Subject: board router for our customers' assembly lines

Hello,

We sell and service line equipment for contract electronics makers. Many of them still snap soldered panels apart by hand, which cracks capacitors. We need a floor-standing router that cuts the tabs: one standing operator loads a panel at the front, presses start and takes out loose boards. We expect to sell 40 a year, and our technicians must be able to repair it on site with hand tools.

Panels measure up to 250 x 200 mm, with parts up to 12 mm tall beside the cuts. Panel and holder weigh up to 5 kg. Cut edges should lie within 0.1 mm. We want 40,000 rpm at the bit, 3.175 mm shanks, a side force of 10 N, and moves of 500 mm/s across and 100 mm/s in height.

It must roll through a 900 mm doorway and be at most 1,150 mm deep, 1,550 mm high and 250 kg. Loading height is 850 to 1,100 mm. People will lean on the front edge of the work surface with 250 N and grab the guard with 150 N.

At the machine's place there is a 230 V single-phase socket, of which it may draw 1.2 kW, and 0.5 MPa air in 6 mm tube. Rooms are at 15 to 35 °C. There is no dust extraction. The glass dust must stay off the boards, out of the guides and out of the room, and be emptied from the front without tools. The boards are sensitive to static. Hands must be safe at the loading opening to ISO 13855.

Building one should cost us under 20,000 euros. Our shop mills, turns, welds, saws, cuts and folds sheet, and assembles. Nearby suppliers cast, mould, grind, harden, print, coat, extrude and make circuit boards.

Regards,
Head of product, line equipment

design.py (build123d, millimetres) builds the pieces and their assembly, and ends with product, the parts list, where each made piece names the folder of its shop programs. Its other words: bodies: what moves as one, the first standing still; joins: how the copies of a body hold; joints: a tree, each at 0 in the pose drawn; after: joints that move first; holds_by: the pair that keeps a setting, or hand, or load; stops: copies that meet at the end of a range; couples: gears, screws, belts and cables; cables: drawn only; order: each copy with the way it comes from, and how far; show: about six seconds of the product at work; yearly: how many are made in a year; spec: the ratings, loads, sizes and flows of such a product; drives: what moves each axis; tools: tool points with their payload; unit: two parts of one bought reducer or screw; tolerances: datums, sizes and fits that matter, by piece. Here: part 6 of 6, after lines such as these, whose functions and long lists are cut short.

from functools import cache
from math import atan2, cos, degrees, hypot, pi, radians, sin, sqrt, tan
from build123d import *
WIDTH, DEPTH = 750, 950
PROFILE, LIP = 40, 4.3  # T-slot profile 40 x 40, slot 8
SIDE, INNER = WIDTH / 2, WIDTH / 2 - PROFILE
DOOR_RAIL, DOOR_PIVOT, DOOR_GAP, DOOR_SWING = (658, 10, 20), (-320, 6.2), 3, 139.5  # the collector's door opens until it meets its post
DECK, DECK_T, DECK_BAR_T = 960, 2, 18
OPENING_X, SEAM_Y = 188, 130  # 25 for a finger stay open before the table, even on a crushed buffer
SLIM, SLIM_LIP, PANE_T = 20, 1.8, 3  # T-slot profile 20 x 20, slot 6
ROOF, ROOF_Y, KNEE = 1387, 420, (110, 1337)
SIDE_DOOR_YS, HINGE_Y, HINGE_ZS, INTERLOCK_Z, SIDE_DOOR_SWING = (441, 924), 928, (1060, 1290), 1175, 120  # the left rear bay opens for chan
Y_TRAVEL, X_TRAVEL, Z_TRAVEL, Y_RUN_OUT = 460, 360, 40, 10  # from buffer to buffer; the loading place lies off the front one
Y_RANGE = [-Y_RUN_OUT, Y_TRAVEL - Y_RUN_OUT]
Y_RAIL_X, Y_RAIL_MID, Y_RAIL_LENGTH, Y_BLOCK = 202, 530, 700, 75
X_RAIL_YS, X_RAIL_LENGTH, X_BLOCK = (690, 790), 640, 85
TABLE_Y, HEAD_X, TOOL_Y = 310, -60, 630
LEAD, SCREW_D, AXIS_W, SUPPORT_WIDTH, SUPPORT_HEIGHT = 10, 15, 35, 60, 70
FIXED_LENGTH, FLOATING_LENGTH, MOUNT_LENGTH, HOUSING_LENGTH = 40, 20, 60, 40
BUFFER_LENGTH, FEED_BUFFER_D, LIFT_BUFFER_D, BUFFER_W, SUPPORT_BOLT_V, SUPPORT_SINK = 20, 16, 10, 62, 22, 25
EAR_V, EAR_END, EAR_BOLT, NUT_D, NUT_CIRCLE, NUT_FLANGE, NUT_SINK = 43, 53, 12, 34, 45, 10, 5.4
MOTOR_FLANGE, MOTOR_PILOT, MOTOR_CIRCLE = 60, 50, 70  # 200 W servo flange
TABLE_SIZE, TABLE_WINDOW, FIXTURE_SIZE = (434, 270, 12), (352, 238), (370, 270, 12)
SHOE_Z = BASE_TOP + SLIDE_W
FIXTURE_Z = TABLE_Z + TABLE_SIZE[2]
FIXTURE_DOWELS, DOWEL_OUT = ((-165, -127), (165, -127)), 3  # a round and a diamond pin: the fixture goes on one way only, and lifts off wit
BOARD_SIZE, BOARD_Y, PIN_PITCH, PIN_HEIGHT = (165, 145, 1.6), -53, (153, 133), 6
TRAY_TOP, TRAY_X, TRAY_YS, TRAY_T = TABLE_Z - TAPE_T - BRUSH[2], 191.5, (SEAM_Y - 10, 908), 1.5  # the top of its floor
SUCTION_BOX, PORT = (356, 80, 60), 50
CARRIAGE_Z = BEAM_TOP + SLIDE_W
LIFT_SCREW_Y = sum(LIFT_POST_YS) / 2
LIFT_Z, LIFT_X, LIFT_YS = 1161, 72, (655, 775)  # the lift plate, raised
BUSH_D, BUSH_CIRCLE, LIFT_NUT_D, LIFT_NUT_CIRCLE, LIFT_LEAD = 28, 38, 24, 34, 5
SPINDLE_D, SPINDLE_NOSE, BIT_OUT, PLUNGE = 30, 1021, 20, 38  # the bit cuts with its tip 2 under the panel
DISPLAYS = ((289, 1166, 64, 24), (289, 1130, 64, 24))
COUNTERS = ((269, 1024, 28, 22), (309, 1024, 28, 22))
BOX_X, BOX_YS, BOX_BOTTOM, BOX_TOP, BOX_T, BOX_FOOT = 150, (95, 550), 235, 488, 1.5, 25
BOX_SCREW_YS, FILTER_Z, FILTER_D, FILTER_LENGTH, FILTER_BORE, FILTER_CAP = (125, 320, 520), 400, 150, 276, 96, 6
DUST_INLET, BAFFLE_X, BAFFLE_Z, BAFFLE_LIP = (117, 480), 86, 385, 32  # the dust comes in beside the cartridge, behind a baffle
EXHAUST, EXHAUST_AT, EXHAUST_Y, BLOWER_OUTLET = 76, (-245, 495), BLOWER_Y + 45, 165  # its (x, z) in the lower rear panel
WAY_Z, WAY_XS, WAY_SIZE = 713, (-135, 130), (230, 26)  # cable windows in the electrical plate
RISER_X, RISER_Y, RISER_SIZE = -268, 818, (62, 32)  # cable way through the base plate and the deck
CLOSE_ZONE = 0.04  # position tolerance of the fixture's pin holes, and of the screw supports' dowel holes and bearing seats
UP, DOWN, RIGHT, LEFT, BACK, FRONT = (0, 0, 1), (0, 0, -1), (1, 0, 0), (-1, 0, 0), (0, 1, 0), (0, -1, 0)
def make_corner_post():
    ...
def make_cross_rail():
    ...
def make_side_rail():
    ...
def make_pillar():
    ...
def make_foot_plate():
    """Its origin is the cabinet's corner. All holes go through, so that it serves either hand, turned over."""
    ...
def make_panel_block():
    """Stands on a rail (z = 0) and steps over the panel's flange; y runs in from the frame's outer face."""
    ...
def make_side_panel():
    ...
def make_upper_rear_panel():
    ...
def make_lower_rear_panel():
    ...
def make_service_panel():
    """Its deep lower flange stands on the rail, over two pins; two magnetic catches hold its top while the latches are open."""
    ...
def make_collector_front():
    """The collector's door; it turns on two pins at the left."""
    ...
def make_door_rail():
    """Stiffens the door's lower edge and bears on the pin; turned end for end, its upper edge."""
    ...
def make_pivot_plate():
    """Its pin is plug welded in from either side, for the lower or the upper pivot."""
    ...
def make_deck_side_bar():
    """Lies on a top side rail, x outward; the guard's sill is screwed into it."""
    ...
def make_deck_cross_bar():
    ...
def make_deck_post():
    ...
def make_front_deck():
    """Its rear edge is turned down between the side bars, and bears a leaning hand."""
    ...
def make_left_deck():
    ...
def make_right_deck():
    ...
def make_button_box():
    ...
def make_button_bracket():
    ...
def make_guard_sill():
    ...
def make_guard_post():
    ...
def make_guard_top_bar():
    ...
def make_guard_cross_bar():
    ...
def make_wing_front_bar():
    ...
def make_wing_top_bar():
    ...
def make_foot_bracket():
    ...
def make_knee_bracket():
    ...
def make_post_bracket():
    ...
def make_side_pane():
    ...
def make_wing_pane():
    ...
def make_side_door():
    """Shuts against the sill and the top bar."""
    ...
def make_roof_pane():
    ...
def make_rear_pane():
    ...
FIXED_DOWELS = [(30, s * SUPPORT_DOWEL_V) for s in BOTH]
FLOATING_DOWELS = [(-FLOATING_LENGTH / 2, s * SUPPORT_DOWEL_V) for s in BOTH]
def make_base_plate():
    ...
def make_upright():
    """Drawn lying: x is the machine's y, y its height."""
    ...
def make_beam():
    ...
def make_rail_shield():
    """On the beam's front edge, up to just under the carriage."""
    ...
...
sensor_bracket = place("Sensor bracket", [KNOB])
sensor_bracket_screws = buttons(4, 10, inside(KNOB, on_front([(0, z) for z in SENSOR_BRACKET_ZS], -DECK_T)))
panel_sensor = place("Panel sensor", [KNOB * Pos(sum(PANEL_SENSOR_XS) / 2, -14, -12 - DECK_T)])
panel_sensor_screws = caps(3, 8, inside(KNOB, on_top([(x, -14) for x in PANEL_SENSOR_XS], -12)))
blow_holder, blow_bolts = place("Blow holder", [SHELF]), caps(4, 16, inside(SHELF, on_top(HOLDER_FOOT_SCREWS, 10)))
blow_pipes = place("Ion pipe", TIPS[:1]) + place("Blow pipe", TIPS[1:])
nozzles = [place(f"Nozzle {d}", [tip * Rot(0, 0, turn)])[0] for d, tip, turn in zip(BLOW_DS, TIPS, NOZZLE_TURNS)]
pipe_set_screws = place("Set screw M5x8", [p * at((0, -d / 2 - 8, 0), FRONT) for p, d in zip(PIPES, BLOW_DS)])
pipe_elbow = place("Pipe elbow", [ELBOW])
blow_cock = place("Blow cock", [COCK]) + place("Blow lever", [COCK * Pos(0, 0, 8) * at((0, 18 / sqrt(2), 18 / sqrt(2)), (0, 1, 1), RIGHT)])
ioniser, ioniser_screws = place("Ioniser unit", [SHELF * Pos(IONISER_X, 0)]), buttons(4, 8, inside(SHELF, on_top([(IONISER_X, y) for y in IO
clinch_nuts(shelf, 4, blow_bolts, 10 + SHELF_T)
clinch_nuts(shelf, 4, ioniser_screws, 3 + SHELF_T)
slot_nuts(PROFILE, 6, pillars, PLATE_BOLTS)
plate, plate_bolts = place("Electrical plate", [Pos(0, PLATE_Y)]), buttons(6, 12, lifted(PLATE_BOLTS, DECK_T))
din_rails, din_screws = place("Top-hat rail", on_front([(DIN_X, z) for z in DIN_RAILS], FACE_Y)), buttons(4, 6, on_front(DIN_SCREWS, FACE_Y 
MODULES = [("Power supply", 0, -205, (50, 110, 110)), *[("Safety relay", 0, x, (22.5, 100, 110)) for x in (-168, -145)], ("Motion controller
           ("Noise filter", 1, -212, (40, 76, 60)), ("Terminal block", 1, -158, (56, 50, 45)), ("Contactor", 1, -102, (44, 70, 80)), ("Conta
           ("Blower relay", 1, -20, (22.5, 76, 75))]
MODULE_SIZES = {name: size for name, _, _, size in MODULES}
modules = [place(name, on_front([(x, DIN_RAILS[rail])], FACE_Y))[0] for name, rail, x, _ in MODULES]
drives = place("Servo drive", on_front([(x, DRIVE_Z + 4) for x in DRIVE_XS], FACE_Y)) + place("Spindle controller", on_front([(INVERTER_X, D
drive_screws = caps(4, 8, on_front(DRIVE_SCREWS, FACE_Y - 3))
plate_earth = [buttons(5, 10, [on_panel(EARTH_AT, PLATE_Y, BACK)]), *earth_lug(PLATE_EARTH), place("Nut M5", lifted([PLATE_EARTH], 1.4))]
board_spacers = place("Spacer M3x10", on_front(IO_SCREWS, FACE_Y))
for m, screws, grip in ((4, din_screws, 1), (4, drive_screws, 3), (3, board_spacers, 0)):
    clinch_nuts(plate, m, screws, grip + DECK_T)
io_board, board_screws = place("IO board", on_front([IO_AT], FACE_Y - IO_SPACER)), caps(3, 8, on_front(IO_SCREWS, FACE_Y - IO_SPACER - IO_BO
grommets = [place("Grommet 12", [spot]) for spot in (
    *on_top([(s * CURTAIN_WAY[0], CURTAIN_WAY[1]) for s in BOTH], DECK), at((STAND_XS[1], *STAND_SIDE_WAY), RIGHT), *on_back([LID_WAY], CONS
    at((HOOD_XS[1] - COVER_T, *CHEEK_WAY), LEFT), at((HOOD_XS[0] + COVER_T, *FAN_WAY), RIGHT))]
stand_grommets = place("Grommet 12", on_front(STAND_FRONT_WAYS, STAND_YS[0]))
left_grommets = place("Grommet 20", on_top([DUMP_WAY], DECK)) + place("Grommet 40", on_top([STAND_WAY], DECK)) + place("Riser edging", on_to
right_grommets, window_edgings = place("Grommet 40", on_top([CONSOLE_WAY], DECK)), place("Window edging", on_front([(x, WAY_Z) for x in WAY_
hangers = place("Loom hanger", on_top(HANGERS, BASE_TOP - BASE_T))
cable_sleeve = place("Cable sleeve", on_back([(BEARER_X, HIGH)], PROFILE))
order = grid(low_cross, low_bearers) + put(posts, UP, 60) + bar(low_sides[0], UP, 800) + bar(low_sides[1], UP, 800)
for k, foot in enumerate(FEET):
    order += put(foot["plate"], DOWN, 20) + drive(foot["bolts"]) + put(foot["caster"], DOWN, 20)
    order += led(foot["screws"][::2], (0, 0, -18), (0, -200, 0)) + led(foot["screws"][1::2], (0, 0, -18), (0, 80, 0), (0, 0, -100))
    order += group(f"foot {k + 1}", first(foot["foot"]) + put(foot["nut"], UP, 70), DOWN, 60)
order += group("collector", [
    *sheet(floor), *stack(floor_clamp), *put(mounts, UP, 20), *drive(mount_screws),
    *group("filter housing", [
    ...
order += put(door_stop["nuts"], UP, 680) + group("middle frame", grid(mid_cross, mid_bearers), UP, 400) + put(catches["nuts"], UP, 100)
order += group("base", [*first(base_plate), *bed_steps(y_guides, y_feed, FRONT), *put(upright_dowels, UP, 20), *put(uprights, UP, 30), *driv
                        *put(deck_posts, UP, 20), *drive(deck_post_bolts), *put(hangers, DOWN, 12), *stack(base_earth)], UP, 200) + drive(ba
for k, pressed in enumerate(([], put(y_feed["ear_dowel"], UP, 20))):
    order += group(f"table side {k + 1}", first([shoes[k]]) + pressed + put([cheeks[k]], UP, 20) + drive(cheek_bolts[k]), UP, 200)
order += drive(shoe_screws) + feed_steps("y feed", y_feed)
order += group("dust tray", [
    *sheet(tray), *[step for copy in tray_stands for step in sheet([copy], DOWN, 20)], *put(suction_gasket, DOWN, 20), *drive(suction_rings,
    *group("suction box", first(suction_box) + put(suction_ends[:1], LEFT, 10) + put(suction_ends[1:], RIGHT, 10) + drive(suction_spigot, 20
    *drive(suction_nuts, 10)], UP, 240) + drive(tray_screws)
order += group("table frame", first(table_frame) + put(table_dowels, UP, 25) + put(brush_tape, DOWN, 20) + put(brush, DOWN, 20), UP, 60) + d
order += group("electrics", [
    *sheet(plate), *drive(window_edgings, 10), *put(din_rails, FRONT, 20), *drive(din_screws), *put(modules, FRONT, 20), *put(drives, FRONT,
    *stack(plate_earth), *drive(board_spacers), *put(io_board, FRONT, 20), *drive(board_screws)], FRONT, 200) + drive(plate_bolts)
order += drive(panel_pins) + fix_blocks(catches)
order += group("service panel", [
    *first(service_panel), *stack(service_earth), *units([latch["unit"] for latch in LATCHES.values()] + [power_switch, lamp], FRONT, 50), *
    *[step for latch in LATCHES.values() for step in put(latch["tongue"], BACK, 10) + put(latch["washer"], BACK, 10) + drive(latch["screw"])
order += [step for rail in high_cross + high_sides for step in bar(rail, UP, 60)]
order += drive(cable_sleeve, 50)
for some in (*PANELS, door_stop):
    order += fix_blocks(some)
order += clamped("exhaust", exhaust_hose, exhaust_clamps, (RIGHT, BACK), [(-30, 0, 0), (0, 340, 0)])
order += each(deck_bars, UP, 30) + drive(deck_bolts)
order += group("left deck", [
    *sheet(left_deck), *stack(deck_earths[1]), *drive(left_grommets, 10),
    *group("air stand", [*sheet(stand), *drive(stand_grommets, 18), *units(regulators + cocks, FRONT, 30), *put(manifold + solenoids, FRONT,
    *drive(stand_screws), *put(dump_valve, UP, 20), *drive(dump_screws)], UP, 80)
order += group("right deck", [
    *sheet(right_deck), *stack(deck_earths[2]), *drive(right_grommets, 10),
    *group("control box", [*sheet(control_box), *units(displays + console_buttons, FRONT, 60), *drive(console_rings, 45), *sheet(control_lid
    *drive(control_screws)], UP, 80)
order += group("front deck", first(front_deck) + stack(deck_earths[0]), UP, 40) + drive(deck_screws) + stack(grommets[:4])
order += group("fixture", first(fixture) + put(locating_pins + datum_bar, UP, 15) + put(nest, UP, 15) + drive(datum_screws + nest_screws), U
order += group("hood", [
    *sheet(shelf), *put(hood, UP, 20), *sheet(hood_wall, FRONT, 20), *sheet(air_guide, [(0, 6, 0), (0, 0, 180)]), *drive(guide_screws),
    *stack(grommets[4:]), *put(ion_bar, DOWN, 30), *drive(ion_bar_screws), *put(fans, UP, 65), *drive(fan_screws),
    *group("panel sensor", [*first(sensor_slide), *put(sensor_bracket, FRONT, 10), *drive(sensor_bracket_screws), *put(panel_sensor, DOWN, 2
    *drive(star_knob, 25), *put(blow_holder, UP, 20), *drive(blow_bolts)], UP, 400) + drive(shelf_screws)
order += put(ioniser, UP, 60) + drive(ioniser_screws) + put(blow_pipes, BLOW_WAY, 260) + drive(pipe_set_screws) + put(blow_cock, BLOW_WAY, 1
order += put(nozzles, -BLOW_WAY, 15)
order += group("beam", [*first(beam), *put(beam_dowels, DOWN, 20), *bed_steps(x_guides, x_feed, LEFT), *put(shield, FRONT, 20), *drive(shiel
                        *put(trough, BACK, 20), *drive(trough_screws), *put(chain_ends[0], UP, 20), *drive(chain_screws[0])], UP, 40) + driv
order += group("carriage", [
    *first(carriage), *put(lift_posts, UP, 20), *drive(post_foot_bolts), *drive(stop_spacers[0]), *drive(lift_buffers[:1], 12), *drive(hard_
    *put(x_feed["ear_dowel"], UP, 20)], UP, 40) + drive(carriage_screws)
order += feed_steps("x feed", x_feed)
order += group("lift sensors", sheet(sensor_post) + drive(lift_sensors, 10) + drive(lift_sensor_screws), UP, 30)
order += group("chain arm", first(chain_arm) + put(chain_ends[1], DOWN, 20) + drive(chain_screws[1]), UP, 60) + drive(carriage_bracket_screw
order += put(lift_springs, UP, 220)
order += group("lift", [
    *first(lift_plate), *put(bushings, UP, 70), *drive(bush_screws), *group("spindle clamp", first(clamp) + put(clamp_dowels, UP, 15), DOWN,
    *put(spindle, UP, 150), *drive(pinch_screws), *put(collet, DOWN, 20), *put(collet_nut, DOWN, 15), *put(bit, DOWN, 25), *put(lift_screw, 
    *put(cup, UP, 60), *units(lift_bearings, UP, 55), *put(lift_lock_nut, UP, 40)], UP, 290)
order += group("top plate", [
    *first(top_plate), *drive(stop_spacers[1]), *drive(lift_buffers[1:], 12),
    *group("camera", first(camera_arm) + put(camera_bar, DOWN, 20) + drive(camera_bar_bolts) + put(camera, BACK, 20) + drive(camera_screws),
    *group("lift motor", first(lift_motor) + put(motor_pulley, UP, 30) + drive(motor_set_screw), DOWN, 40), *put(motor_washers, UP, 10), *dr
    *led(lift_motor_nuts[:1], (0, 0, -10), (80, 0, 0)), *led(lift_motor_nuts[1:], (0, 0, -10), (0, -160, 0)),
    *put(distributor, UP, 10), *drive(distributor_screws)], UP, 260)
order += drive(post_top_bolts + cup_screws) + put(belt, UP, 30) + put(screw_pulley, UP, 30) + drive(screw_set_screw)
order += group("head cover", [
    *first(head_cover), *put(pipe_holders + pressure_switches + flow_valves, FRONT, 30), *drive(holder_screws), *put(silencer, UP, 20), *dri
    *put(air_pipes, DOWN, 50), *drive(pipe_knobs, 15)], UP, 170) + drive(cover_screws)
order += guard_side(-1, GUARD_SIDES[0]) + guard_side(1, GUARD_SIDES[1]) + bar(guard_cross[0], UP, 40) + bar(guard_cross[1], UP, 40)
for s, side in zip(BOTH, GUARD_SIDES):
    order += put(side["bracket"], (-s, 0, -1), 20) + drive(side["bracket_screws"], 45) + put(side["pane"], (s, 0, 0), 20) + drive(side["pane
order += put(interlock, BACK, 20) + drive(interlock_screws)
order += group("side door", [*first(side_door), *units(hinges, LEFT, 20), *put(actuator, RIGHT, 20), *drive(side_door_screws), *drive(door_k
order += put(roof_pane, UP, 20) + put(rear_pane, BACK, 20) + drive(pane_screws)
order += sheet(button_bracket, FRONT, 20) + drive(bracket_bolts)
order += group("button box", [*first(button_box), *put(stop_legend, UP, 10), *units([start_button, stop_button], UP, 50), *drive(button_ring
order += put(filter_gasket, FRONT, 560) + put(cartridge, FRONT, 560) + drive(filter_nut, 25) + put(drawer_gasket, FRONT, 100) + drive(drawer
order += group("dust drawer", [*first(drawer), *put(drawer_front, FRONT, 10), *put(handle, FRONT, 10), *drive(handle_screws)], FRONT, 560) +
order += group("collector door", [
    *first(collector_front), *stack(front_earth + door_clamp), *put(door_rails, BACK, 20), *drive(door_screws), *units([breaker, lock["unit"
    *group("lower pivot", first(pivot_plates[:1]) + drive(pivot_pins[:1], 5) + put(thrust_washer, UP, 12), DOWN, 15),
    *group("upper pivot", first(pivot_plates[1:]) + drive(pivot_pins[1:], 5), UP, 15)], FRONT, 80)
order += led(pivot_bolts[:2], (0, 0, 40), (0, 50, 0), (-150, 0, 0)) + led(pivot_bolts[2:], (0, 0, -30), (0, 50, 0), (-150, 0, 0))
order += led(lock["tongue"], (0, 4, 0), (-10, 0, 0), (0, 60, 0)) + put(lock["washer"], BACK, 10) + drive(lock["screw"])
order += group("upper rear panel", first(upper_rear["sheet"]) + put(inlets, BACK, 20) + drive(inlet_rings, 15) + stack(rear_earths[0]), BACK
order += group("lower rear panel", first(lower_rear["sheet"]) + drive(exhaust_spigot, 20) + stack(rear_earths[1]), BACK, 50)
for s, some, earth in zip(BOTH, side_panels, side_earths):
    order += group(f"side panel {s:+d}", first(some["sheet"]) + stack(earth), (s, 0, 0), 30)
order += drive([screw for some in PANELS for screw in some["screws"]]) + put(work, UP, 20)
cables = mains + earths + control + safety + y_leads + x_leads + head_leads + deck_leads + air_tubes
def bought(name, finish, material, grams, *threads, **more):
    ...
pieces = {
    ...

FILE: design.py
    "Motion controller": bought("three-axis motion controller 24 V 10 W", "#3b3f46 plastic", "PC", 550), "Noise filter": bought("mains noise filter 230 V 10 A, with finger-proof terminals", "aluminium", "aluminium", 320),
    "Terminal block": bought("terminal block 230 V 20 A with earth, finger-proof", "grey plastic", "PA6", 110), "Contactor": bought("contactor 230 V 12 A, coil 24 V, with finger-proof terminals", "#d5d5cf plastic", "PA6", 330),
    "Blower relay": bought("motor relay 230 V 6 A with overload trip, coil 24 V, with finger-proof terminals", "#d5d5cf plastic", "PA6", 170),
    "Servo drive": bought("servo drive 230 V 200 W, peak 5 A, with SS1 and STO, with finger-proof terminals", "#2f3136 plastic", "PC", 800), "Spindle controller": bought("spindle controller 230 V 350 W, with STO and load signal, with finger-proof terminals", "#5a5e66 paint", "aluminium", 1900),
}


def pairs(copies, host, how):
    return [[copy, host, how] for copy in copies]


# The longer screws on the slides and the feed units go in with thread locker, which isn't listed
joins = [
    *pairs([latch["unit"][0] for latch in LATCHES.values()] + power_switch, service_panel[0], "snap"), *pairs(breaker + pull + collector_switch[:1], collector_front[0], "snap"),
    *pairs([unit[0] for unit in displays], control_box[0], "snap"), *pairs(pressure_switches, head_cover[0], "snap"),
    *[[module, din_rails[rail], "snap"] for module, (_, rail, *_) in zip(modules, MODULES)],
    *pairs(upright_dowels + y_feed["dowels"], base_plate[0], "press"), *pairs(beam_dowels + x_feed["dowels"], beam[0], "press"), *pairs(table_dowels, table_frame[0], "press"),
    *pairs(y_feed["ear_dowel"], shoes[1], "press"), *pairs(x_feed["ear_dowel"], carriage[0], "press"), *pairs(clamp_dowels, clamp[0], "press"),
    *pairs(cable_sleeve, high_cross[0], "press"), *pairs(locating_pins, fixture[0], "press"), *pairs(locating_pins + nest, work[0], "rests"), *pairs(catches["blocks"], service_panel[0], "magnet"),
    *[[carriage[0], spring, "rests"] for spring in lift_springs],
    *[[insert, host, "press"] for host, inserts in PRESSED_IN.items() for insert in inserts],
    *[[unit["coupling"][0], shaft, "clamp"] for unit in (x_feed, y_feed) for shaft in (unit["screw"][0], unit["motor"][1])],
    [clamp[0], spindle[0], "clamp"], [collet[0], bit[0], "clamp"],
    [pipe_elbow[0], blow_pipes[0], "press"], [blow_cock[0], blow_pipes[1], "press"], *[[*pair, "press"] for pair in zip(nozzles, blow_pipes)],  # in each a toothed ring bites the pipe and an O-ring seals it
    *pairs(box_spigots[:1] + suction_spigot, hose[0], "press"), *pairs(box_spigots[1:] + blower, cuff[0], "press"), *pairs(hose_clamps, hose[0], "clamp"), *pairs(cuff_clamps, cuff[0], "clamp"),
    *pairs(blower + exhaust_spigot, exhaust_hose[0], "press"), *pairs(exhaust_clamps, exhaust_hose[0], "clamp"),
    [filter_gasket[0], filter_wall[0], "glue"], [drawer_gasket[0], drawer_frame[0], "glue"], *pairs(brush + table_frame, brush_tape[0], "glue"),  # self-adhesive
    *pairs(work[1:], work[0], "solder"),
    *[[screen, display, "glue"] for display, screen in displays[:2]], *[[handle, cock, "press"] for cock, handle in [*cocks, blow_cock]],  # as sold; the handles turn
    # TIG welds
    *pairs(runners + baffle + filter_floor + filter_wall + drawer_frame + box_spigots[:1], filter_box[0], "weld"), *pairs(filter_wall + drawer_frame, filter_floor[0], "weld"),
    *pairs(box_spigots[1:] + yoke, filter_wall[0], "weld"), *pairs(suction_spigot + suction_ends, suction_box[0], "weld"), *pairs(tray_stands, tray[0], "weld"),
    [exhaust_spigot[0], lower_rear["sheet"][0], "weld"], *[[*pair, "weld"] for pair in zip(pivot_pins, pivot_plates)],
    [drawer[0], drawer_front[0], "weld"], *pairs(hood + hood_wall, shelf[0], "weld"), [hood_wall[0], hood[0], "weld"],
    # Stud welds
    [door_clamp[0][0], collector_front[0], "weld"],
    *[[earth[0][0], host, "weld"] for earth, host in zip((*side_earths, *rear_earths, service_earth, front_earth, *deck_earths),
                                                         [some["sheet"][0] for some in PANELS] + service_panel + collector_front + front_deck + left_deck + right_deck)],
]

X_RANGE = [-X_TRAVEL / 2 - HEAD_X, X_TRAVEL / 2 - HEAD_X]
SERVO_TORQUE, LIFT_TORQUE, OVERLOAD, EFFICIENCY = 0.64, 0.32, 3, 0.9
FEED_THRUST = round(SERVO_TORQUE * 2000 * pi / LEAD * EFFICIENCY)
LIFT_THRUST = round(LIFT_TORQUE * 2000 * pi / LIFT_LEAD * EFFICIENCY * 0.97)

def hinge(name, on, copy, axis):
    return {"name": name, "type": "hinge", "on": on, "moves": name, "at": list(WHERE[copy].position), "axis": list(axis)}


def close_positions(points, z, *more):
    return {"general": "ISO 2768-mK", "features": [{"at": list(point), "position": CLOSE_ZONE} for point in (*[(x, y, z) for x, y in points], *more)]}


def over(x, y, z):
    """The axes' values that put the bit over a point of the panel, z below its raised height."""
    return {"x": x - HEAD_X, "y": TOOL_Y - TABLE_Y - BOARD_Y - y, "z": -z}


def tab_cut(tab, dx, dy, turned_by, approach):
    """Over to a tab, down into the slot beside it, across it, and up."""
    (x, y), passes = tab, ((1, 0, approach), (1, PLUNGE, 0.4), (-1, PLUNGE, 0.6), (-1, 0, 0.4))
    return [{"move": {**over(x + s * dx, y + s * dy, z), "spindle": turned_by + 900 * (k + 1)}, "seconds": seconds, "steady": k == 2} for k, (s, z, seconds) in enumerate(passes)]


if __name__ == "__main__":
    assembly = Compound(children=[
        *[spot * make_corner_post() for spot in PLACES["Corner post"]],  # Corner post
        *[spot * make_cross_rail() for spot in PLACES["Cross rail"]],  # Cross rail
        *[spot * make_side_rail() for spot in PLACES["Side rail"]],  # Side rail
        *[spot * make_pillar() for spot in PLACES["Pillar"]],  # Pillar
        *[spot * make_foot_plate() for spot in PLACES["Foot plate"]],  # Foot plate
        *[spot * make_foot() for spot in PLACES["Levelling foot"]],  # Levelling foot
        *[spot * make_caster() for spot in PLACES["Caster"]],  # Caster
        *[spot * make_caster_wheel() for spot in PLACES["Caster wheel"]],  # Caster wheel
        *[spot * make_side_panel() for spot in PLACES["Side panel"]],  # Side panel
        *[spot * make_panel_block() for spot in PLACES["Panel block"]],  # Panel block
        *[spot * make_upper_rear_panel() for spot in PLACES["Upper rear panel"]],  # Upper rear panel
        *[spot * make_lower_rear_panel() for spot in PLACES["Lower rear panel"]],  # Lower rear panel
        *[spot * make_collector_front() for spot in PLACES["Collector front"]],  # Collector front
        *[spot * make_door_rail() for spot in PLACES["Door rail"]],  # Door rail
        *[spot * make_pivot_plate() for spot in PLACES["Pivot plate"]],  # Pivot plate
        *[spot * make_pivot_pin() for spot in PLACES["Pivot pin"]],  # Pivot pin
        *[spot * make_thrust_washer() for spot in PLACES["Thrust washer"]],  # Thrust washer
        *[spot * make_bulkhead(20, 16) for spot in PLACES["Mains inlet"]],  # Mains inlet
        *[spot * make_bulkhead(20, 6.2) for spot in PLACES["Air inlet"]],  # Air inlet
        *[spot * make_bulkhead(20, 14) for spot in PLACES["Data socket"]],  # Data socket
        *[spot * make_breaker() for spot in PLACES["Breaker"]],  # Breaker
        *[spot * make_pull() for spot in PLACES["Pull"]],  # Pull
        *[spot * make_latch_spindle(9, 18, 3.05, 6, 12) for spot in PLACES["Lock spindle"]],  # Lock spindle
        *[spot * make_lock_tongue() for spot in PLACES["Lock tongue"]],  # Lock tongue
        *[spot * make_collector_switch() for spot in PLACES["Collector switch"]],  # Collector switch
        *[spot * make_collector_switch_lens() for spot in PLACES["Collector switch lens"]],  # Collector switch lens
        *[spot * make_service_panel() for spot in PLACES["Service panel"]],  # Service panel
        *[spot * make_latch() for spot in PLACES["Latch"]],  # Latch
        *[spot * make_latch_spindle(10, 13, -3.95, 2) for spot in PLACES["Latch spindle"]],  # Latch spindle
        *[spot * make_latch_tongue() for spot in PLACES["Latch tongue"]],  # Latch tongue
        *[spot * make_catch() for spot in PLACES["Magnetic catch"]],  # Magnetic catch
        *[spot * make_power_switch() for spot in PLACES["Power switch"]],  # Power switch
        *[spot * make_push_button(16, 24, 4) for spot in PLACES["Lamp"]],  # Lamp
        *[spot * make_button_cap(19, 4, 11) for spot in PLACES["Lamp lens"]],  # Lamp lens
        *[spot * make_deck_side_bar() for spot in PLACES["Deck side bar"]],  # Deck side bar
        *[spot * make_deck_cross_bar() for spot in PLACES["Deck cross bar"]],  # Deck cross bar
        *[spot * make_front_deck() for spot in PLACES["Front deck"]],  # Front deck
        *[spot * make_left_deck() for spot in PLACES["Left deck"]],  # Left deck
        *[spot * make_right_deck() for spot in PLACES["Right deck"]],  # Right deck
        *[spot * make_deck_post() for spot in PLACES["Deck post"]],  # Deck post
        *[spot * make_button_box() for spot in PLACES["Button box"]],  # Button box
        *[spot * make_button_bracket() for spot in PLACES["Button bracket"]],  # Button bracket
        *[spot * make_push_button(22, 36, 12) for spot in PLACES["Start button"]],  # Start button
        *[spot * make_button_cap(28, 12, 16) for spot in PLACES["Start cap"]],  # Start cap
        *[spot * make_stop_legend() for spot in PLACES["Stop legend"]],  # Stop legend
        *[spot * make_push_button(22, 30, 14) for spot in PLACES["Stop button"]],  # Stop button
        *[spot * make_stop_mushroom() for spot in PLACES["Stop mushroom"]],  # Stop mushroom
        *[spot * make_guard_cross_bar() for spot in PLACES["Guard cross bar"]],  # Guard cross bar
        *[spot * make_guard_sill() for spot in PLACES["Guard sill"]],  # Guard sill
        *[spot * make_guard_post() for spot in PLACES["Guard post"]],  # Guard post
        *[spot * make_guard_top_bar() for spot in PLACES["Guard top bar"]],  # Guard top bar
        *[spot * make_wing_front_bar() for spot in PLACES["Wing front bar"]],  # Wing front bar
        *[spot * make_wing_top_bar() for spot in PLACES["Wing top bar"]],  # Wing top bar
        *[spot * make_foot_bracket() for spot in PLACES["Foot bracket"]],  # Foot bracket
        *[spot * make_knee_bracket() for spot in PLACES["Knee bracket"]],  # Knee bracket
        *[spot * make_post_bracket() for spot in PLACES["Post bracket"]],  # Post bracket
        *[spot * make_light_curtain(*CURTAINS["Light curtain"]) for spot in PLACES["Light curtain"]],  # Light curtain
        *[spot * make_light_curtain(*CURTAINS["Top curtain"]) for spot in PLACES["Top curtain"]],  # Top curtain
        *[spot * make_corner_bracket() for spot in PLACES["Corner bracket"]],  # Corner bracket
        *[spot * make_side_pane() for spot in PLACES["Side pane"]],  # Side pane
        *[spot * make_wing_pane() for spot in PLACES["Wing pane"]],  # Wing pane
        *[spot * make_side_door() for spot in PLACES["Side door"]],  # Side door
        *[spot * make_hinge() for spot in PLACES["Hinge"]],  # Hinge
        *[spot * make_hinge_leaf() for spot in PLACES["Hinge leaf"]],  # Hinge leaf
        *[spot * make_interlock() for spot in PLACES["Interlock"]],  # Interlock
        *[spot * make_actuator() for spot in PLACES["Interlock actuator"]],  # Interlock actuator
        *[spot * make_knob(4, 10, 20, 6, 14, 16) for spot in PLACES["Door knob"]],  # Door knob
        *[spot * make_roof_pane() for spot in PLACES["Roof pane"]],  # Roof pane
        *[spot * make_rear_pane() for spot in PLACES["Rear pane"]],  # Rear pane
        *[spot * make_base_plate() for spot in PLACES["Base plate"]],  # Base plate
        *[spot * make_upright() for spot in PLACES["Upright"]],  # Upright
        *[spot * make_beam() for spot in PLACES["Beam"]],  # Beam
        *[spot * make_rail_shield() for spot in PLACES["Rail shield"]],  # Rail shield
        *[spot * make_rail(Y_RAIL_LENGTH) for spot in PLACES["Y rail"]],  # Y rail
        *[spot * make_guide_block() for spot in PLACES["Guide block"]],  # Guide block
        *[spot * make_rail(X_RAIL_LENGTH) for spot in PLACES["X rail"]],  # X rail
        *[spot * make_ball_screw(Y_TRAVEL) for spot in PLACES["Y ball screw"]],  # Y ball screw
        *[spot * make_ball_nut(NUT_D, SCREW_D, 40, NUT_FLANGE, NUT_CIRCLE, 5, NUT_SINK) for spot in PLACES["Y ball nut"]],  # Y ball nut
        *[spot * make_nut_housing() for spot in PLACES["Nut housing"]],  # Nut housing
        *[spot * make_fixed_support() for spot in PLACES["Fixed support"]],  # Fixed support
        *[spot * make_floating_support() for spot in PLACES["Floating support"]],  # Floating support
        *[spot * make_buffer(FEED_BUFFER_D) for spot in PLACES["Feed buffer"]],  # Feed buffer
        *[spot * make_buffer(LIFT_BUFFER_D) for spot in PLACES["Buffer"]],  # Buffer
        *[spot * make_inner_ring(12) for spot in PLACES["Bearing 7001 inner"]],  # Bearing 7001 inner
        *[spot * make_outer_ring(12) for spot in PLACES["Bearing 7001 outer"]],  # Bearing 7001 outer
        *[spot * make_bearing_nut(12) for spot in PLACES["Bearing nut M12"]],  # Bearing nut M12
        *[spot * make_inner_ring(10) for spot in PLACES["Bearing 6000 inner"]],  # Bearing 6000 inner
        *[spot * make_outer_ring(10) for spot in PLACES["Bearing 6000 outer"]],  # Bearing 6000 outer
        *[spot * make_clip() for spot in PLACES["Clip"]],  # Clip
        *[spot * make_coupling() for spot in PLACES["Coupling"]],  # Coupling
        *[spot * make_motor_mount() for spot in PLACES["Motor mount"]],  # Motor mount
        *[spot * make_servo() for spot in PLACES["Servo"]],  # Servo
        *[spot * make_servo_rotor() for spot in PLACES["Servo rotor"]],  # Servo rotor
        *[spot * make_encoder(MOTOR_FLANGE, SERVO_LENGTH) for spot in PLACES["Servo encoder"]],  # Servo encoder
        *[spot * make_sensor() for spot in PLACES["Axis sensor"]],  # Axis sensor
        *[spot * make_ball_screw(X_TRAVEL) for spot in PLACES["X ball screw"]],  # X ball screw
        *[spot * make_ball_nut(NUT_D, SCREW_D, 40, NUT_FLANGE, NUT_CIRCLE, 5, NUT_SINK) for spot in PLACES["X ball nut"]],  # X ball nut
        *[spot * make_shoe() for spot in PLACES["Shoe"]],  # Shoe
        *[spot * make_cheek() for spot in PLACES["Cheek"]],  # Cheek
        *[spot * make_table_frame() for spot in PLACES["Table frame"]],  # Table frame
        *[spot * make_brush() for spot in PLACES["Table brush"]],  # Table brush
        *[spot * make_brush_tape() for spot in PLACES["Brush tape"]],  # Brush tape
        *[spot * make_diamond_pin() for spot in PLACES["Diamond pin"]],  # Diamond pin
        *[spot * make_fixture() for spot in PLACES["Fixture"]],  # Fixture
        *[spot * make_nest() for spot in PLACES["Nest"]],  # Nest
        *[spot * make_locating_pin() for spot in PLACES["Locating pin"]],  # Locating pin
        *[spot * make_datum_bar() for spot in PLACES["Datum bar"]],  # Datum bar

        *[spot * make_thumb_screw() for spot in PLACES["Thumb screw"]],  # Thumb screw
        *[spot * make_panel() for spot in PLACES["Panel"]],  # Panel
        *[spot * make_panel_parts() for spot in PLACES["Panel parts"]],  # Panel parts
        *[spot * make_dust_tray() for spot in PLACES["Dust tray"]],  # Dust tray
        *[spot * make_tray_stand() for spot in PLACES["Tray stand"]],  # Tray stand
        *[spot * make_suction_box() for spot in PLACES["Suction box"]],  # Suction box
        *[spot * make_suction_gasket() for spot in PLACES["Suction gasket"]],  # Suction gasket
        *[spot * make_suction_end() for spot in PLACES["Suction end"]],  # Suction end
        *[spot * make_spigot() for spot in PLACES["Spigot"]],  # Spigot
        *[spot * make_hose() for spot in PLACES["Hose"]],  # Hose
        *[spot * make_band_clamp(PORT) for spot in PLACES["Band clamp"]],  # Band clamp
        *[spot * make_cuff() for spot in PLACES["Cuff"]],  # Cuff
        *[spot * make_exhaust_hose() for spot in PLACES["Exhaust hose"]],  # Exhaust hose
        *[spot * make_band_clamp(EXHAUST) for spot in PLACES["Exhaust clamp"]],  # Exhaust clamp
        *[spot * make_exhaust_spigot() for spot in PLACES["Exhaust spigot"]],  # Exhaust spigot
        *[spot * make_collector_floor() for spot in PLACES["Collector floor"]],  # Collector floor
        *[spot * make_filter_box() for spot in PLACES["Filter box"]],  # Filter box
        *[spot * make_filter_floor() for spot in PLACES["Filter floor"]],  # Filter floor
        *[spot * make_filter_wall() for spot in PLACES["Filter wall"]],  # Filter wall
        *[spot * make_filter_yoke() for spot in PLACES["Filter yoke"]],  # Filter yoke
        *[spot * make_baffle() for spot in PLACES["Baffle"]],  # Baffle
        *[spot * make_drawer_frame() for spot in PLACES["Drawer frame"]],  # Drawer frame
        *[spot * make_runner() for spot in PLACES["Runner"]],  # Runner
        *[spot * make_filter() for spot in PLACES["Filter"]],  # Filter
        *[spot * make_filter_gasket() for spot in PLACES["Filter gasket"]],  # Filter gasket
        *[spot * make_dust_drawer() for spot in PLACES["Dust drawer"]],  # Dust drawer
        *[spot * make_drawer_front() for spot in PLACES["Drawer front"]],  # Drawer front
        *[spot * make_drawer_gasket() for spot in PLACES["Drawer gasket"]],  # Drawer gasket
        *[spot * make_handle() for spot in PLACES["Handle"]],  # Handle
        *[spot * make_rubber_mount() for spot in PLACES["Rubber mount"]],  # Rubber mount
        *[spot * make_blower() for spot in PLACES["Blower"]],  # Blower
        *[spot * make_vacuum_switch() for spot in PLACES["Vacuum switch"]],  # Vacuum switch
        *[spot * make_carriage() for spot in PLACES["Carriage"]],  # Carriage
        *[spot * make_lift_post() for spot in PLACES["Lift post"]],  # Lift post
        *[spot * make_lift_spring() for spot in PLACES["Lift spring"]],  # Lift spring
        *[spot * make_sensor_post() for spot in PLACES["Sensor post"]],  # Sensor post
        *[spot * make_chain_arm() for spot in PLACES["Chain arm"]],  # Chain arm
        *[spot * make_chain_trough() for spot in PLACES["Chain trough"]],  # Chain trough
        *[spot * make_chain_end() for spot in PLACES["Chain end"]],  # Chain end
        *[spot * make_lift_plate() for spot in PLACES["Lift plate"]],  # Lift plate
        *[spot * make_bushing() for spot in PLACES["Ball bushing"]],  # Ball bushing
        *[spot * make_lift_screw() for spot in PLACES["Z ball screw"]],  # Z ball screw
        *[spot * make_ball_nut(LIFT_NUT_D, 12, 24, 8, LIFT_NUT_CIRCLE, 4) for spot in PLACES["Z ball nut"]],  # Z ball nut
        *[spot * make_bearing_cup() for spot in PLACES["Bearing cup"]],  # Bearing cup
        *[spot * make_inner_ring(10) for spot in PLACES["Bearing 7000 inner"]],  # Bearing 7000 inner
        *[spot * make_outer_ring(10) for spot in PLACES["Bearing 7000 outer"]],  # Bearing 7000 outer
        *[spot * make_bearing_nut(10) for spot in PLACES["Bearing nut M10"]],  # Bearing nut M10
        *[spot * make_top_plate() for spot in PLACES["Top plate"]],  # Top plate
        *[spot * make_lift_servo() for spot in PLACES["Lift servo"]],  # Lift servo
        *[spot * make_lift_rotor() for spot in PLACES["Lift rotor"]],  # Lift rotor
        *[spot * make_lift_brake() for spot in PLACES["Lift brake"]],  # Lift brake
        *[spot * make_encoder(40, LIFT_SERVO_LENGTH) for spot in PLACES["Lift encoder"]],  # Lift encoder
        *[spot * make_square_nut() for spot in PLACES["Square nut"]],  # Square nut
        *[spot * make_distributor() for spot in PLACES["Air distributor"]],  # Air distributor
        *[spot * make_pulley() for spot in PLACES["Pulley"]],  # Pulley
        *[spot * make_belt() for spot in PLACES["Belt"]],  # Belt
        *[spot * make_spindle_clamp() for spot in PLACES["Spindle clamp"]],  # Spindle clamp
        *[spot * make_spindle() for spot in PLACES["Spindle"]],  # Spindle
        *[spot * make_spindle_shaft() for spot in PLACES["Spindle shaft"]],  # Spindle shaft
        *[spot * make_bit() for spot in PLACES["Router bit"]],  # Router bit
        *[spot * make_collet() for spot in PLACES["Collet"]],  # Collet
        *[spot * make_collet_nut() for spot in PLACES["Collet nut"]],  # Collet nut
        *[spot * make_camera_arm() for spot in PLACES["Camera arm"]],  # Camera arm
        *[spot * make_camera_bar() for spot in PLACES["Camera bar"]],  # Camera bar
        *[spot * make_camera() for spot in PLACES["Camera"]],  # Camera
        *[spot * make_head_cover() for spot in PLACES["Head cover"]],  # Head cover
        *[spot * make_pipe_holder() for spot in PLACES["Pipe holder"]],  # Pipe holder
        *[spot * make_air_pipe() for spot in PLACES["Air pipe"]],  # Air pipe
        *[spot * make_knob(4, 10, 15, 2, 11, 12) for spot in PLACES["Pipe knob"]],  # Pipe knob
        *[spot * make_pressure_switch() for spot in PLACES["Pressure switch"]],  # Pressure switch
        *[spot * make_flow_valve() for spot in PLACES["Flow valve"]],  # Flow valve
        *[spot * make_silencer() for spot in PLACES["Silencer"]],  # Silencer
        *[spot * make_air_stand() for spot in PLACES["Air stand"]],  # Air stand
        *[spot * make_regulator() for spot in PLACES["Regulator"]],  # Regulator
        *[spot * make_regulator_bowl() for spot in PLACES["Regulator bowl"]],  # Regulator bowl
        *[spot * make_gauge() for spot in PLACES["Gauge"]],  # Gauge
        *[spot * make_manifold() for spot in PLACES["Manifold"]],  # Manifold
        *[spot * make_solenoid_valve() for spot in PLACES["Solenoid valve"]],  # Solenoid valve
        *[spot * make_cock() for spot in PLACES["Cock"]],  # Cock
        *[spot * make_cock_handle() for spot in PLACES["Cock handle"]],  # Cock handle
        *[spot * make_dump_valve() for spot in PLACES["Dump valve"]],  # Dump valve
        *[spot * make_control_box() for spot in PLACES["Control box"]],  # Control box
        *[spot * make_control_lid() for spot in PLACES["Control lid"]],  # Control lid
        *[spot * make_display(*DISPLAYS[0][2:], 45, DECK_T) for spot in PLACES["Display"]],  # Display
        *[spot * make_screen(*DISPLAYS[0][2:]) for spot in PLACES["Display screen"]],  # Display screen
        *[spot * make_display(*COUNTERS[0][2:], 40, DECK_T) for spot in PLACES["Counter"]],  # Counter
        *[spot * make_screen(*COUNTERS[0][2:]) for spot in PLACES["Counter screen"]],  # Counter screen
        *[spot * make_push_button(16, 23, 4) for spot in PLACES["Ready button"]],  # Ready button
        *[spot * make_button_cap(19, 4, 10) for spot in PLACES["Ready cap"]],  # Ready cap
        *[spot * make_push_button(16, 23, 4) for spot in PLACES["Reset button"]],  # Reset button
        *[spot * make_button_cap(19, 4, 10) for spot in PLACES["Reset cap"]],  # Reset cap
        *[spot * make_push_button(16, 23, 4) for spot in PLACES["Home button"]],  # Home button
        *[spot * make_button_cap(19, 4, 10) for spot in PLACES["Home cap"]],  # Home cap
        *[spot * make_push_button(16, 23, 4) for spot in PLACES["Mode button"]],  # Mode button
        *[spot * make_button_cap(19, 4, 10) for spot in PLACES["Mode cap"]],  # Mode cap
        *[spot * make_hood_shelf() for spot in PLACES["Hood shelf"]],  # Hood shelf
        *[spot * make_hood() for spot in PLACES["Hood"]],  # Hood
        *[spot * make_hood_wall() for spot in PLACES["Hood wall"]],  # Hood wall
        *[spot * make_air_guide() for spot in PLACES["Air guide"]],  # Air guide
        *[spot * make_ioniser_fan() for spot in PLACES["Ioniser fan"]],  # Ioniser fan
        *[spot * make_ion_bar() for spot in PLACES["Ion bar"]],  # Ion bar
        *[spot * make_sensor_slide() for spot in PLACES["Sensor slide"]],  # Sensor slide
        *[spot * make_knob(6, 16, 32, 9, 20, 7) for spot in PLACES["Star knob"]],  # Star knob
        *[spot * make_sensor_bracket() for spot in PLACES["Sensor bracket"]],  # Sensor bracket
        *[spot * make_panel_sensor() for spot in PLACES["Panel sensor"]],  # Panel sensor
        *[spot * make_blow_holder() for spot in PLACES["Blow holder"]],  # Blow holder
        *[spot * make_ion_pipe() for spot in PLACES["Ion pipe"]],  # Ion pipe
        *[spot * make_blow_pipe() for spot in PLACES["Blow pipe"]],  # Blow pipe
        *[spot * make_nozzle(14) for spot in PLACES["Nozzle 14"]],  # Nozzle 14
        *[spot * make_nozzle(10) for spot in PLACES["Nozzle 10"]],  # Nozzle 10
        *[spot * make_pipe_elbow() for spot in PLACES["Pipe elbow"]],  # Pipe elbow
        *[spot * make_blow_cock() for spot in PLACES["Blow cock"]],  # Blow cock
        *[spot * make_blow_lever() for spot in PLACES["Blow lever"]],  # Blow lever
        *[spot * make_ioniser_unit() for spot in PLACES["Ioniser unit"]],  # Ioniser unit
        *[spot * make_electrical_plate() for spot in PLACES["Electrical plate"]],  # Electrical plate
        *[spot * make_din_rail() for spot in PLACES["Top-hat rail"]],  # Top-hat rail
        *[spot * make_module(*MODULE_SIZES["Power supply"]) for spot in PLACES["Power supply"]],  # Power supply
        *[spot * make_module(*MODULE_SIZES["Safety relay"]) for spot in PLACES["Safety relay"]],  # Safety relay
        *[spot * make_module(*MODULE_SIZES["Motion controller"]) for spot in PLACES["Motion controller"]],  # Motion controller
        *[spot * make_module(*MODULE_SIZES["Noise filter"]) for spot in PLACES["Noise filter"]],  # Noise filter
        *[spot * make_module(*MODULE_SIZES["Terminal block"]) for spot in PLACES["Terminal block"]],  # Terminal block
        *[spot * make_module(*MODULE_SIZES["Contactor"]) for spot in PLACES["Contactor"]],  # Contactor
        *[spot * make_module(*MODULE_SIZES["Blower relay"]) for spot in PLACES["Blower relay"]],  # Blower relay

        *[spot * make_drive(40) for spot in PLACES["Servo drive"]],  # Servo drive
        *[spot * make_drive(70) for spot in PLACES["Spindle controller"]],  # Spindle controller
        *[spot * make_toothed_washer() for spot in PLACES["Toothed washer"]],  # Toothed washer
        *[spot * make_earth_lug() for spot in PLACES["Earth lug"]],  # Earth lug
        *[spot * make_weld_stud() for spot in PLACES["Earth stud"]],  # Earth stud
        *[spot * make_weld_stud() for spot in PLACES["Weld stud"]],  # Weld stud
        *[spot * make_loom_clamp() for spot in PLACES["Loom clamp"]],  # Loom clamp
        *[spot * make_io_board() for spot in PLACES["IO board"]],  # IO board
        *[spot * make_grommet(12) for spot in PLACES["Grommet 12"]],  # Grommet 12
        *[spot * make_grommet(20) for spot in PLACES["Grommet 20"]],  # Grommet 20
        *[spot * make_grommet(40) for spot in PLACES["Grommet 40"]],  # Grommet 40
        *[spot * make_edging(*RISER_SIZE) for spot in PLACES["Riser edging"]],  # Riser edging
        *[spot * make_edging(*WAY_SIZE) for spot in PLACES["Window edging"]],  # Window edging
        *[spot * make_loom_hanger() for spot in PLACES["Loom hanger"]],  # Loom hanger
        *[spot * make_cable_sleeve() for spot in PLACES["Cable sleeve"]],  # Cable sleeve
        *[spot * make_button_screw(3, 16) for spot in PLACES["Button screw M3x16"]],  # Button screw M3x16
        *[spot * make_button_screw(4, 6) for spot in PLACES["Button screw M4x6"]],  # Button screw M4x6
        *[spot * make_button_screw(4, 8) for spot in PLACES["Button screw M4x8"]],  # Button screw M4x8
        *[spot * make_button_screw(4, 10) for spot in PLACES["Button screw M4x10"]],  # Button screw M4x10
        *[spot * make_button_screw(4, 16) for spot in PLACES["Button screw M4x16"]],  # Button screw M4x16
        *[spot * make_button_screw(4, 20) for spot in PLACES["Button screw M4x20"]],  # Button screw M4x20
        *[spot * make_button_screw(4, 25) for spot in PLACES["Button screw M4x25"]],  # Button screw M4x25
        *[spot * make_button_screw(5, 10) for spot in PLACES["Button screw M5x10"]],  # Button screw M5x10
        *[spot * make_button_screw(5, 12) for spot in PLACES["Button screw M5x12"]],  # Button screw M5x12
        *[spot * make_button_screw(5, 35) for spot in PLACES["Button screw M5x35"]],  # Button screw M5x35
        *[spot * make_button_screw(6, 10) for spot in PLACES["Button screw M6x10"]],  # Button screw M6x10
        *[spot * make_button_screw(6, 12) for spot in PLACES["Button screw M6x12"]],  # Button screw M6x12
        *[spot * make_button_screw(8, 20) for spot in PLACES["Button screw M8x20"]],  # Button screw M8x20
        *[spot * make_cap_screw(3, 6) for spot in PLACES["Cap screw M3x6"]],  # Cap screw M3x6
        *[spot * make_cap_screw(3, 8) for spot in PLACES["Cap screw M3x8"]],  # Cap screw M3x8
        *[spot * make_cap_screw(3, 10) for spot in PLACES["Cap screw M3x10"]],  # Cap screw M3x10
        *[spot * make_cap_screw(3, 20) for spot in PLACES["Cap screw M3x20"]],  # Cap screw M3x20
        *[spot * make_cap_screw(4, 8) for spot in PLACES["Cap screw M4x8"]],  # Cap screw M4x8
        *[spot * make_cap_screw(4, 12) for spot in PLACES["Cap screw M4x12"]],  # Cap screw M4x12
        *[spot * make_cap_screw(4, 16) for spot in PLACES["Cap screw M4x16"]],  # Cap screw M4x16
        *[spot * make_cap_screw(4, 20) for spot in PLACES["Cap screw M4x20"]],  # Cap screw M4x20
        *[spot * make_cap_screw(5, 12) for spot in PLACES["Cap screw M5x12"]],  # Cap screw M5x12
        *[spot * make_cap_screw(5, 16) for spot in PLACES["Cap screw M5x16"]],  # Cap screw M5x16
        *[spot * make_cap_screw(5, 25) for spot in PLACES["Cap screw M5x25"]],  # Cap screw M5x25
        *[spot * make_cap_screw(5, 35) for spot in PLACES["Cap screw M5x35"]],  # Cap screw M5x35
        *[spot * make_cap_screw(5, 80) for spot in PLACES["Cap screw M5x80"]],  # Cap screw M5x80
        *[spot * make_cap_screw(6, 16) for spot in PLACES["Cap screw M6x16"]],  # Cap screw M6x16
        *[spot * make_cap_screw(6, 20) for spot in PLACES["Cap screw M6x20"]],  # Cap screw M6x20
        *[spot * make_cap_screw(6, 25) for spot in PLACES["Cap screw M6x25"]],  # Cap screw M6x25
        *[spot * make_cap_screw(6, 35) for spot in PLACES["Cap screw M6x35"]],  # Cap screw M6x35
        *[spot * make_cap_screw(6, 40) for spot in PLACES["Cap screw M6x40"]],  # Cap screw M6x40
        *[spot * make_cap_screw(6, 55) for spot in PLACES["Cap screw M6x55"]],  # Cap screw M6x55
        *[spot * make_cap_screw(8, 10) for spot in PLACES["Cap screw M8x10"]],  # Cap screw M8x10
        *[spot * make_cap_screw(8, 25) for spot in PLACES["Cap screw M8x25"]],  # Cap screw M8x25
        *[spot * make_cap_screw(8, 30) for spot in PLACES["Cap screw M8x30"]],  # Cap screw M8x30
        *[spot * make_cap_screw(8, 35) for spot in PLACES["Cap screw M8x35"]],  # Cap screw M8x35
        *[spot * make_clinch_nut(3) for spot in PLACES["Clinch nut M3"]],  # Clinch nut M3
        *[spot * make_clinch_nut(4) for spot in PLACES["Clinch nut M4"]],  # Clinch nut M4
        *[spot * make_clinch_nut(6) for spot in PLACES["Clinch nut M6"]],  # Clinch nut M6
        *[spot * make_dowel(4, 16) for spot in PLACES["Dowel 4x16"]],  # Dowel 4x16
        *[spot * make_dowel(5, 16) for spot in PLACES["Dowel 5x16"]],  # Dowel 5x16
        *[spot * make_dowel(6, 14) for spot in PLACES["Dowel 6x14"]],  # Dowel 6x14
        *[spot * make_dowel(6, 20) for spot in PLACES["Dowel 6x20"]],  # Dowel 6x20
        *[spot * make_fixing_ring(16) for spot in PLACES["Fixing ring M16"]],  # Fixing ring M16
        *[spot * make_fixing_ring(20) for spot in PLACES["Fixing ring M20"]],  # Fixing ring M20
        *[spot * make_fixing_ring(22) for spot in PLACES["Fixing ring M22"]],  # Fixing ring M22
        *[spot * make_flanged_screw(4, 8) for spot in PLACES["Flanged screw M4x8"]],  # Flanged screw M4x8
        *[spot * make_nut(12, 18, 6) for spot in PLACES["Lock nut M12"]],  # Lock nut M12
        *[spot * make_nut(4, 7, 3.2) for spot in PLACES["Nut M4"]],  # Nut M4
        *[spot * make_nut(5, 8, 4.7) for spot in PLACES["Nut M5"]],  # Nut M5
        *[spot * make_nut(6, 10, 5.2) for spot in PLACES["Nut M6"]],  # Nut M6
        *[spot * make_nut(16, 24, 14.8) for spot in PLACES["Nut M16"]],  # Nut M16
        *[spot * make_rod(6, ROD_LENGTH) for spot in PLACES["Rod M6x280"]],  # Rod M6x280
        *[spot * make_set_screw(3, 5) for spot in PLACES["Set screw M3x5"]],  # Set screw M3x5
        *[spot * make_set_screw(5, 8) for spot in PLACES["Set screw M5x8"]],  # Set screw M5x8
        *[spot * make_slot_nut(SLIM, 4) for spot in PLACES["Slot nut 20 M4"]],  # Slot nut 20 M4
        *[spot * make_slot_nut(PROFILE, 6) for spot in PLACES["Slot nut 40 M6"]],  # Slot nut 40 M6
        *[spot * make_slot_nut(PROFILE, 8) for spot in PLACES["Slot nut 40 M8"]],  # Slot nut 40 M8
        *[spot * make_spacer(3, 10) for spot in PLACES["Spacer M3x10"]],  # Spacer M3x10
        *[spot * make_spacer(4, 35) for spot in PLACES["Spacer M4x35"]],  # Spacer M4x35
        *[spot * make_spacer(4, 50) for spot in PLACES["Spacer M4x50"]],  # Spacer M4x50
        *[spot * make_spacer(4, 70) for spot in PLACES["Spacer M4x70"]],  # Spacer M4x70
        *[spot * make_stop_ring(4) for spot in PLACES["Stop ring M4"]],  # Stop ring M4
        *[spot * make_stop_ring(6) for spot in PLACES["Stop ring M6"]],  # Stop ring M6
        *[spot * make_stud(4, 10) for spot in PLACES["Stud M4x10"]],  # Stud M4x10
        *[spot * make_stud(6, 16) for spot in PLACES["Stud M6x16"]],  # Stud M6x16
        *[spot * make_washer() for spot in PLACES["Washer M4"]],  # Washer M4
        *[spot * make_wing_nut() for spot in PLACES["Wing nut"]],  # Wing nut
    ])

product = {
    "name": "Circuit board depaneling router",
    "yearly": 40,
    "pieces": pieces,
    "bodies": BODIES,
    "joins": joins,
    "joints": [
        {"name": "y", "type": "slide", "on": "frame", "moves": "table", "at": [0, TABLE_Y, SHOE_Z], "axis": list(BACK), "range": Y_RANGE},
        {"name": "x", "type": "slide", "on": "frame", "moves": "carriage", "at": [HEAD_X, sum(X_RAIL_YS) / 2, CARRIAGE_Z], "axis": list(RIGHT), "range": X_RANGE},
        {"name": "z", "type": "slide", "on": "carriage", "moves": "lift", "at": [HEAD_X, LIFT_SCREW_Y, LIFT_Z], "axis": list(UP), "range": [-Z_TRAVEL, 0]},
        hinge("spindle", "lift", spindle[1], DOWN),
        hinge("y screw", "frame", y_feed["screw"][0], BACK), hinge("x screw", "frame", x_feed["screw"][0], RIGHT),
        hinge("z screw", "carriage", lift_screw[0], UP), hinge("z rotor", "carriage", lift_motor[1], UP),
        *[{**hinge(name, "frame", latch["unit"][1], latch["axis"]), "range": [0, 90], "holds_by": latch["unit"]} for name, latch in LATCHES.items()],
        {**hinge(DOOR, "frame", pivot_pins[0], DOWN), "range": [0, DOOR_SWING], "after": {"lock": 90}, "holds_by": "hand"},
        {**hinge("lock", DOOR, lock["unit"][1], lock["axis"]), "range": [0, 90], "holds_by": lock["unit"]},
        {**hinge("side door", "frame", hinges[0][0], DOWN), "at": [-SIDE - HINGE_AXIS, HINGE_Y, HINGE_ZS[0]], "range": [0, SIDE_DOOR_SWING], "holds_by": hinges[0]},
    ],
    "stops": [
        *[{"joint": joint, "at": end, "between": [unit["housing"][0], buffer]} for joint, unit, ends in (("y", y_feed, Y_RANGE[::-1]), ("x", x_feed, X_RANGE)) for end, buffer in zip(ends, unit["buffers"])],
        *[{"joint": "z", "at": end, "between": [lift_plate[0], buffer]} for end, buffer in zip((-Z_TRAVEL, 0), lift_buffers)],
        *[{"joint": DOOR, "at": end, "between": [collector_front[0], stop]} for end, stop in ((0, door_stop["blocks"][0]), (DOOR_SWING, posts[0]))],
    ],
    "couples": [
        {"follows": "y screw", "drive": "y", "ratio": -360 / LEAD, "between": y_feed["screw"], "unit": True},
        {"follows": "x screw", "drive": "x", "ratio": -360 / LEAD, "between": x_feed["screw"], "unit": True},
        {"follows": "z screw", "drive": "z", "ratio": -360 / LIFT_LEAD, "between": lift_screw, "unit": True},
        {"follows": "z rotor", "drive": "z screw", "between": motor_pulley + screw_pulley, "belt": belt[0]},
    ],
    "drives": [
        {"joint": "y", "by": y_feed["motor"][:2], "rated": FEED_THRUST, "peak": OVERLOAD * FEED_THRUST, "speed": 500},
        {"joint": "x", "by": x_feed["motor"][:2], "rated": FEED_THRUST, "peak": OVERLOAD * FEED_THRUST, "speed": 500},
        {"joint": "z", "by": lift_motor[:2], "rated": LIFT_THRUST, "peak": OVERLOAD * LIFT_THRUST, "speed": 100, "brake": True},
        {"joint": "spindle", "by": spindle, "rated": 0.05, "peak": 0.1, "speed": 40000 * 6},
    ],
    "tools": [
        {"on": bit[0], "at": [HEAD_X, TOOL_Y, SPINDLE_NOSE - BIT_OUT], "payload_kg": 0.01},
        {"on": fixture[0], "at": [0, TABLE_Y, FIXTURE_Z + FIXTURE_SIZE[2]], "payload_kg": 5},
    ],

    "tolerances": {
        "Fixture": close_positions(FIXTURE_DOWELS, FIXTURE_SIZE[2] / 2),
        "Table frame": close_positions(FIXTURE_DOWELS, TABLE_SIZE[2] / 2),
        "Fixed support": close_positions(FIXED_DOWELS, 4, (FIXED_LENGTH - 10, 0, AXIS_W)),
        "Floating support": close_positions(FLOATING_DOWELS, 4, (-FLOATING_LENGTH / 2, 0, AXIS_W)),
    },
    "cables": cables,
    "order": order,
    "show": [
        *tab_cut(SHOW_TABS[0], 0, 14, 0, 1.3), *tab_cut(SHOW_TABS[1], 14, 0, 3600, 0.7),
        {"move": {"x": X_RANGE[1], "y": Y_TRAVEL / 2}, "seconds": 0.8},
        {"move": {"x": 0, "y": 0}, "seconds": 1},
    ],
    "spec": {"size": [WIDTH + 23, None, ROOF + 6], "grams": 215000, "volts": 230, "watts": 1200,
             "flows": [  # from the cut to the filter, the hose on that way, and from the filter to the outside
                 {"of": "air", "bar": 0.015, "in": [0, TOOL_Y, FIXTURE_Z + FIXTURE_SIZE[2] + PIN_HEIGHT - 1], "out": [*DUST_INLET, BOX_TOP - 5], "open": {"y": over(0, 0, 0)["y"]}, "bore": 5},
                 {"of": "air", "bar": 0.02, "in": [0, TOOL_Y, TRAY_TOP - 10], "out": [*DUST_INLET, BOX_TOP - 5], "bore": 40},
                 {"of": "air", "bar": 0.03, "in": [0, BOX_YS[1] + 5, FILTER_Z], "out": [EXHAUST_AT[0], DEPTH - 5, EXHAUST_AT[1]], "bore": 40}],
             "loads": [{"on": front_deck[0], "newtons": 250, "way": list(DOWN), "at": [0, SEAM_Y - 10, DECK]}, {"on": bit[0], "newtons": 10, "way": list(RIGHT)}]},
}
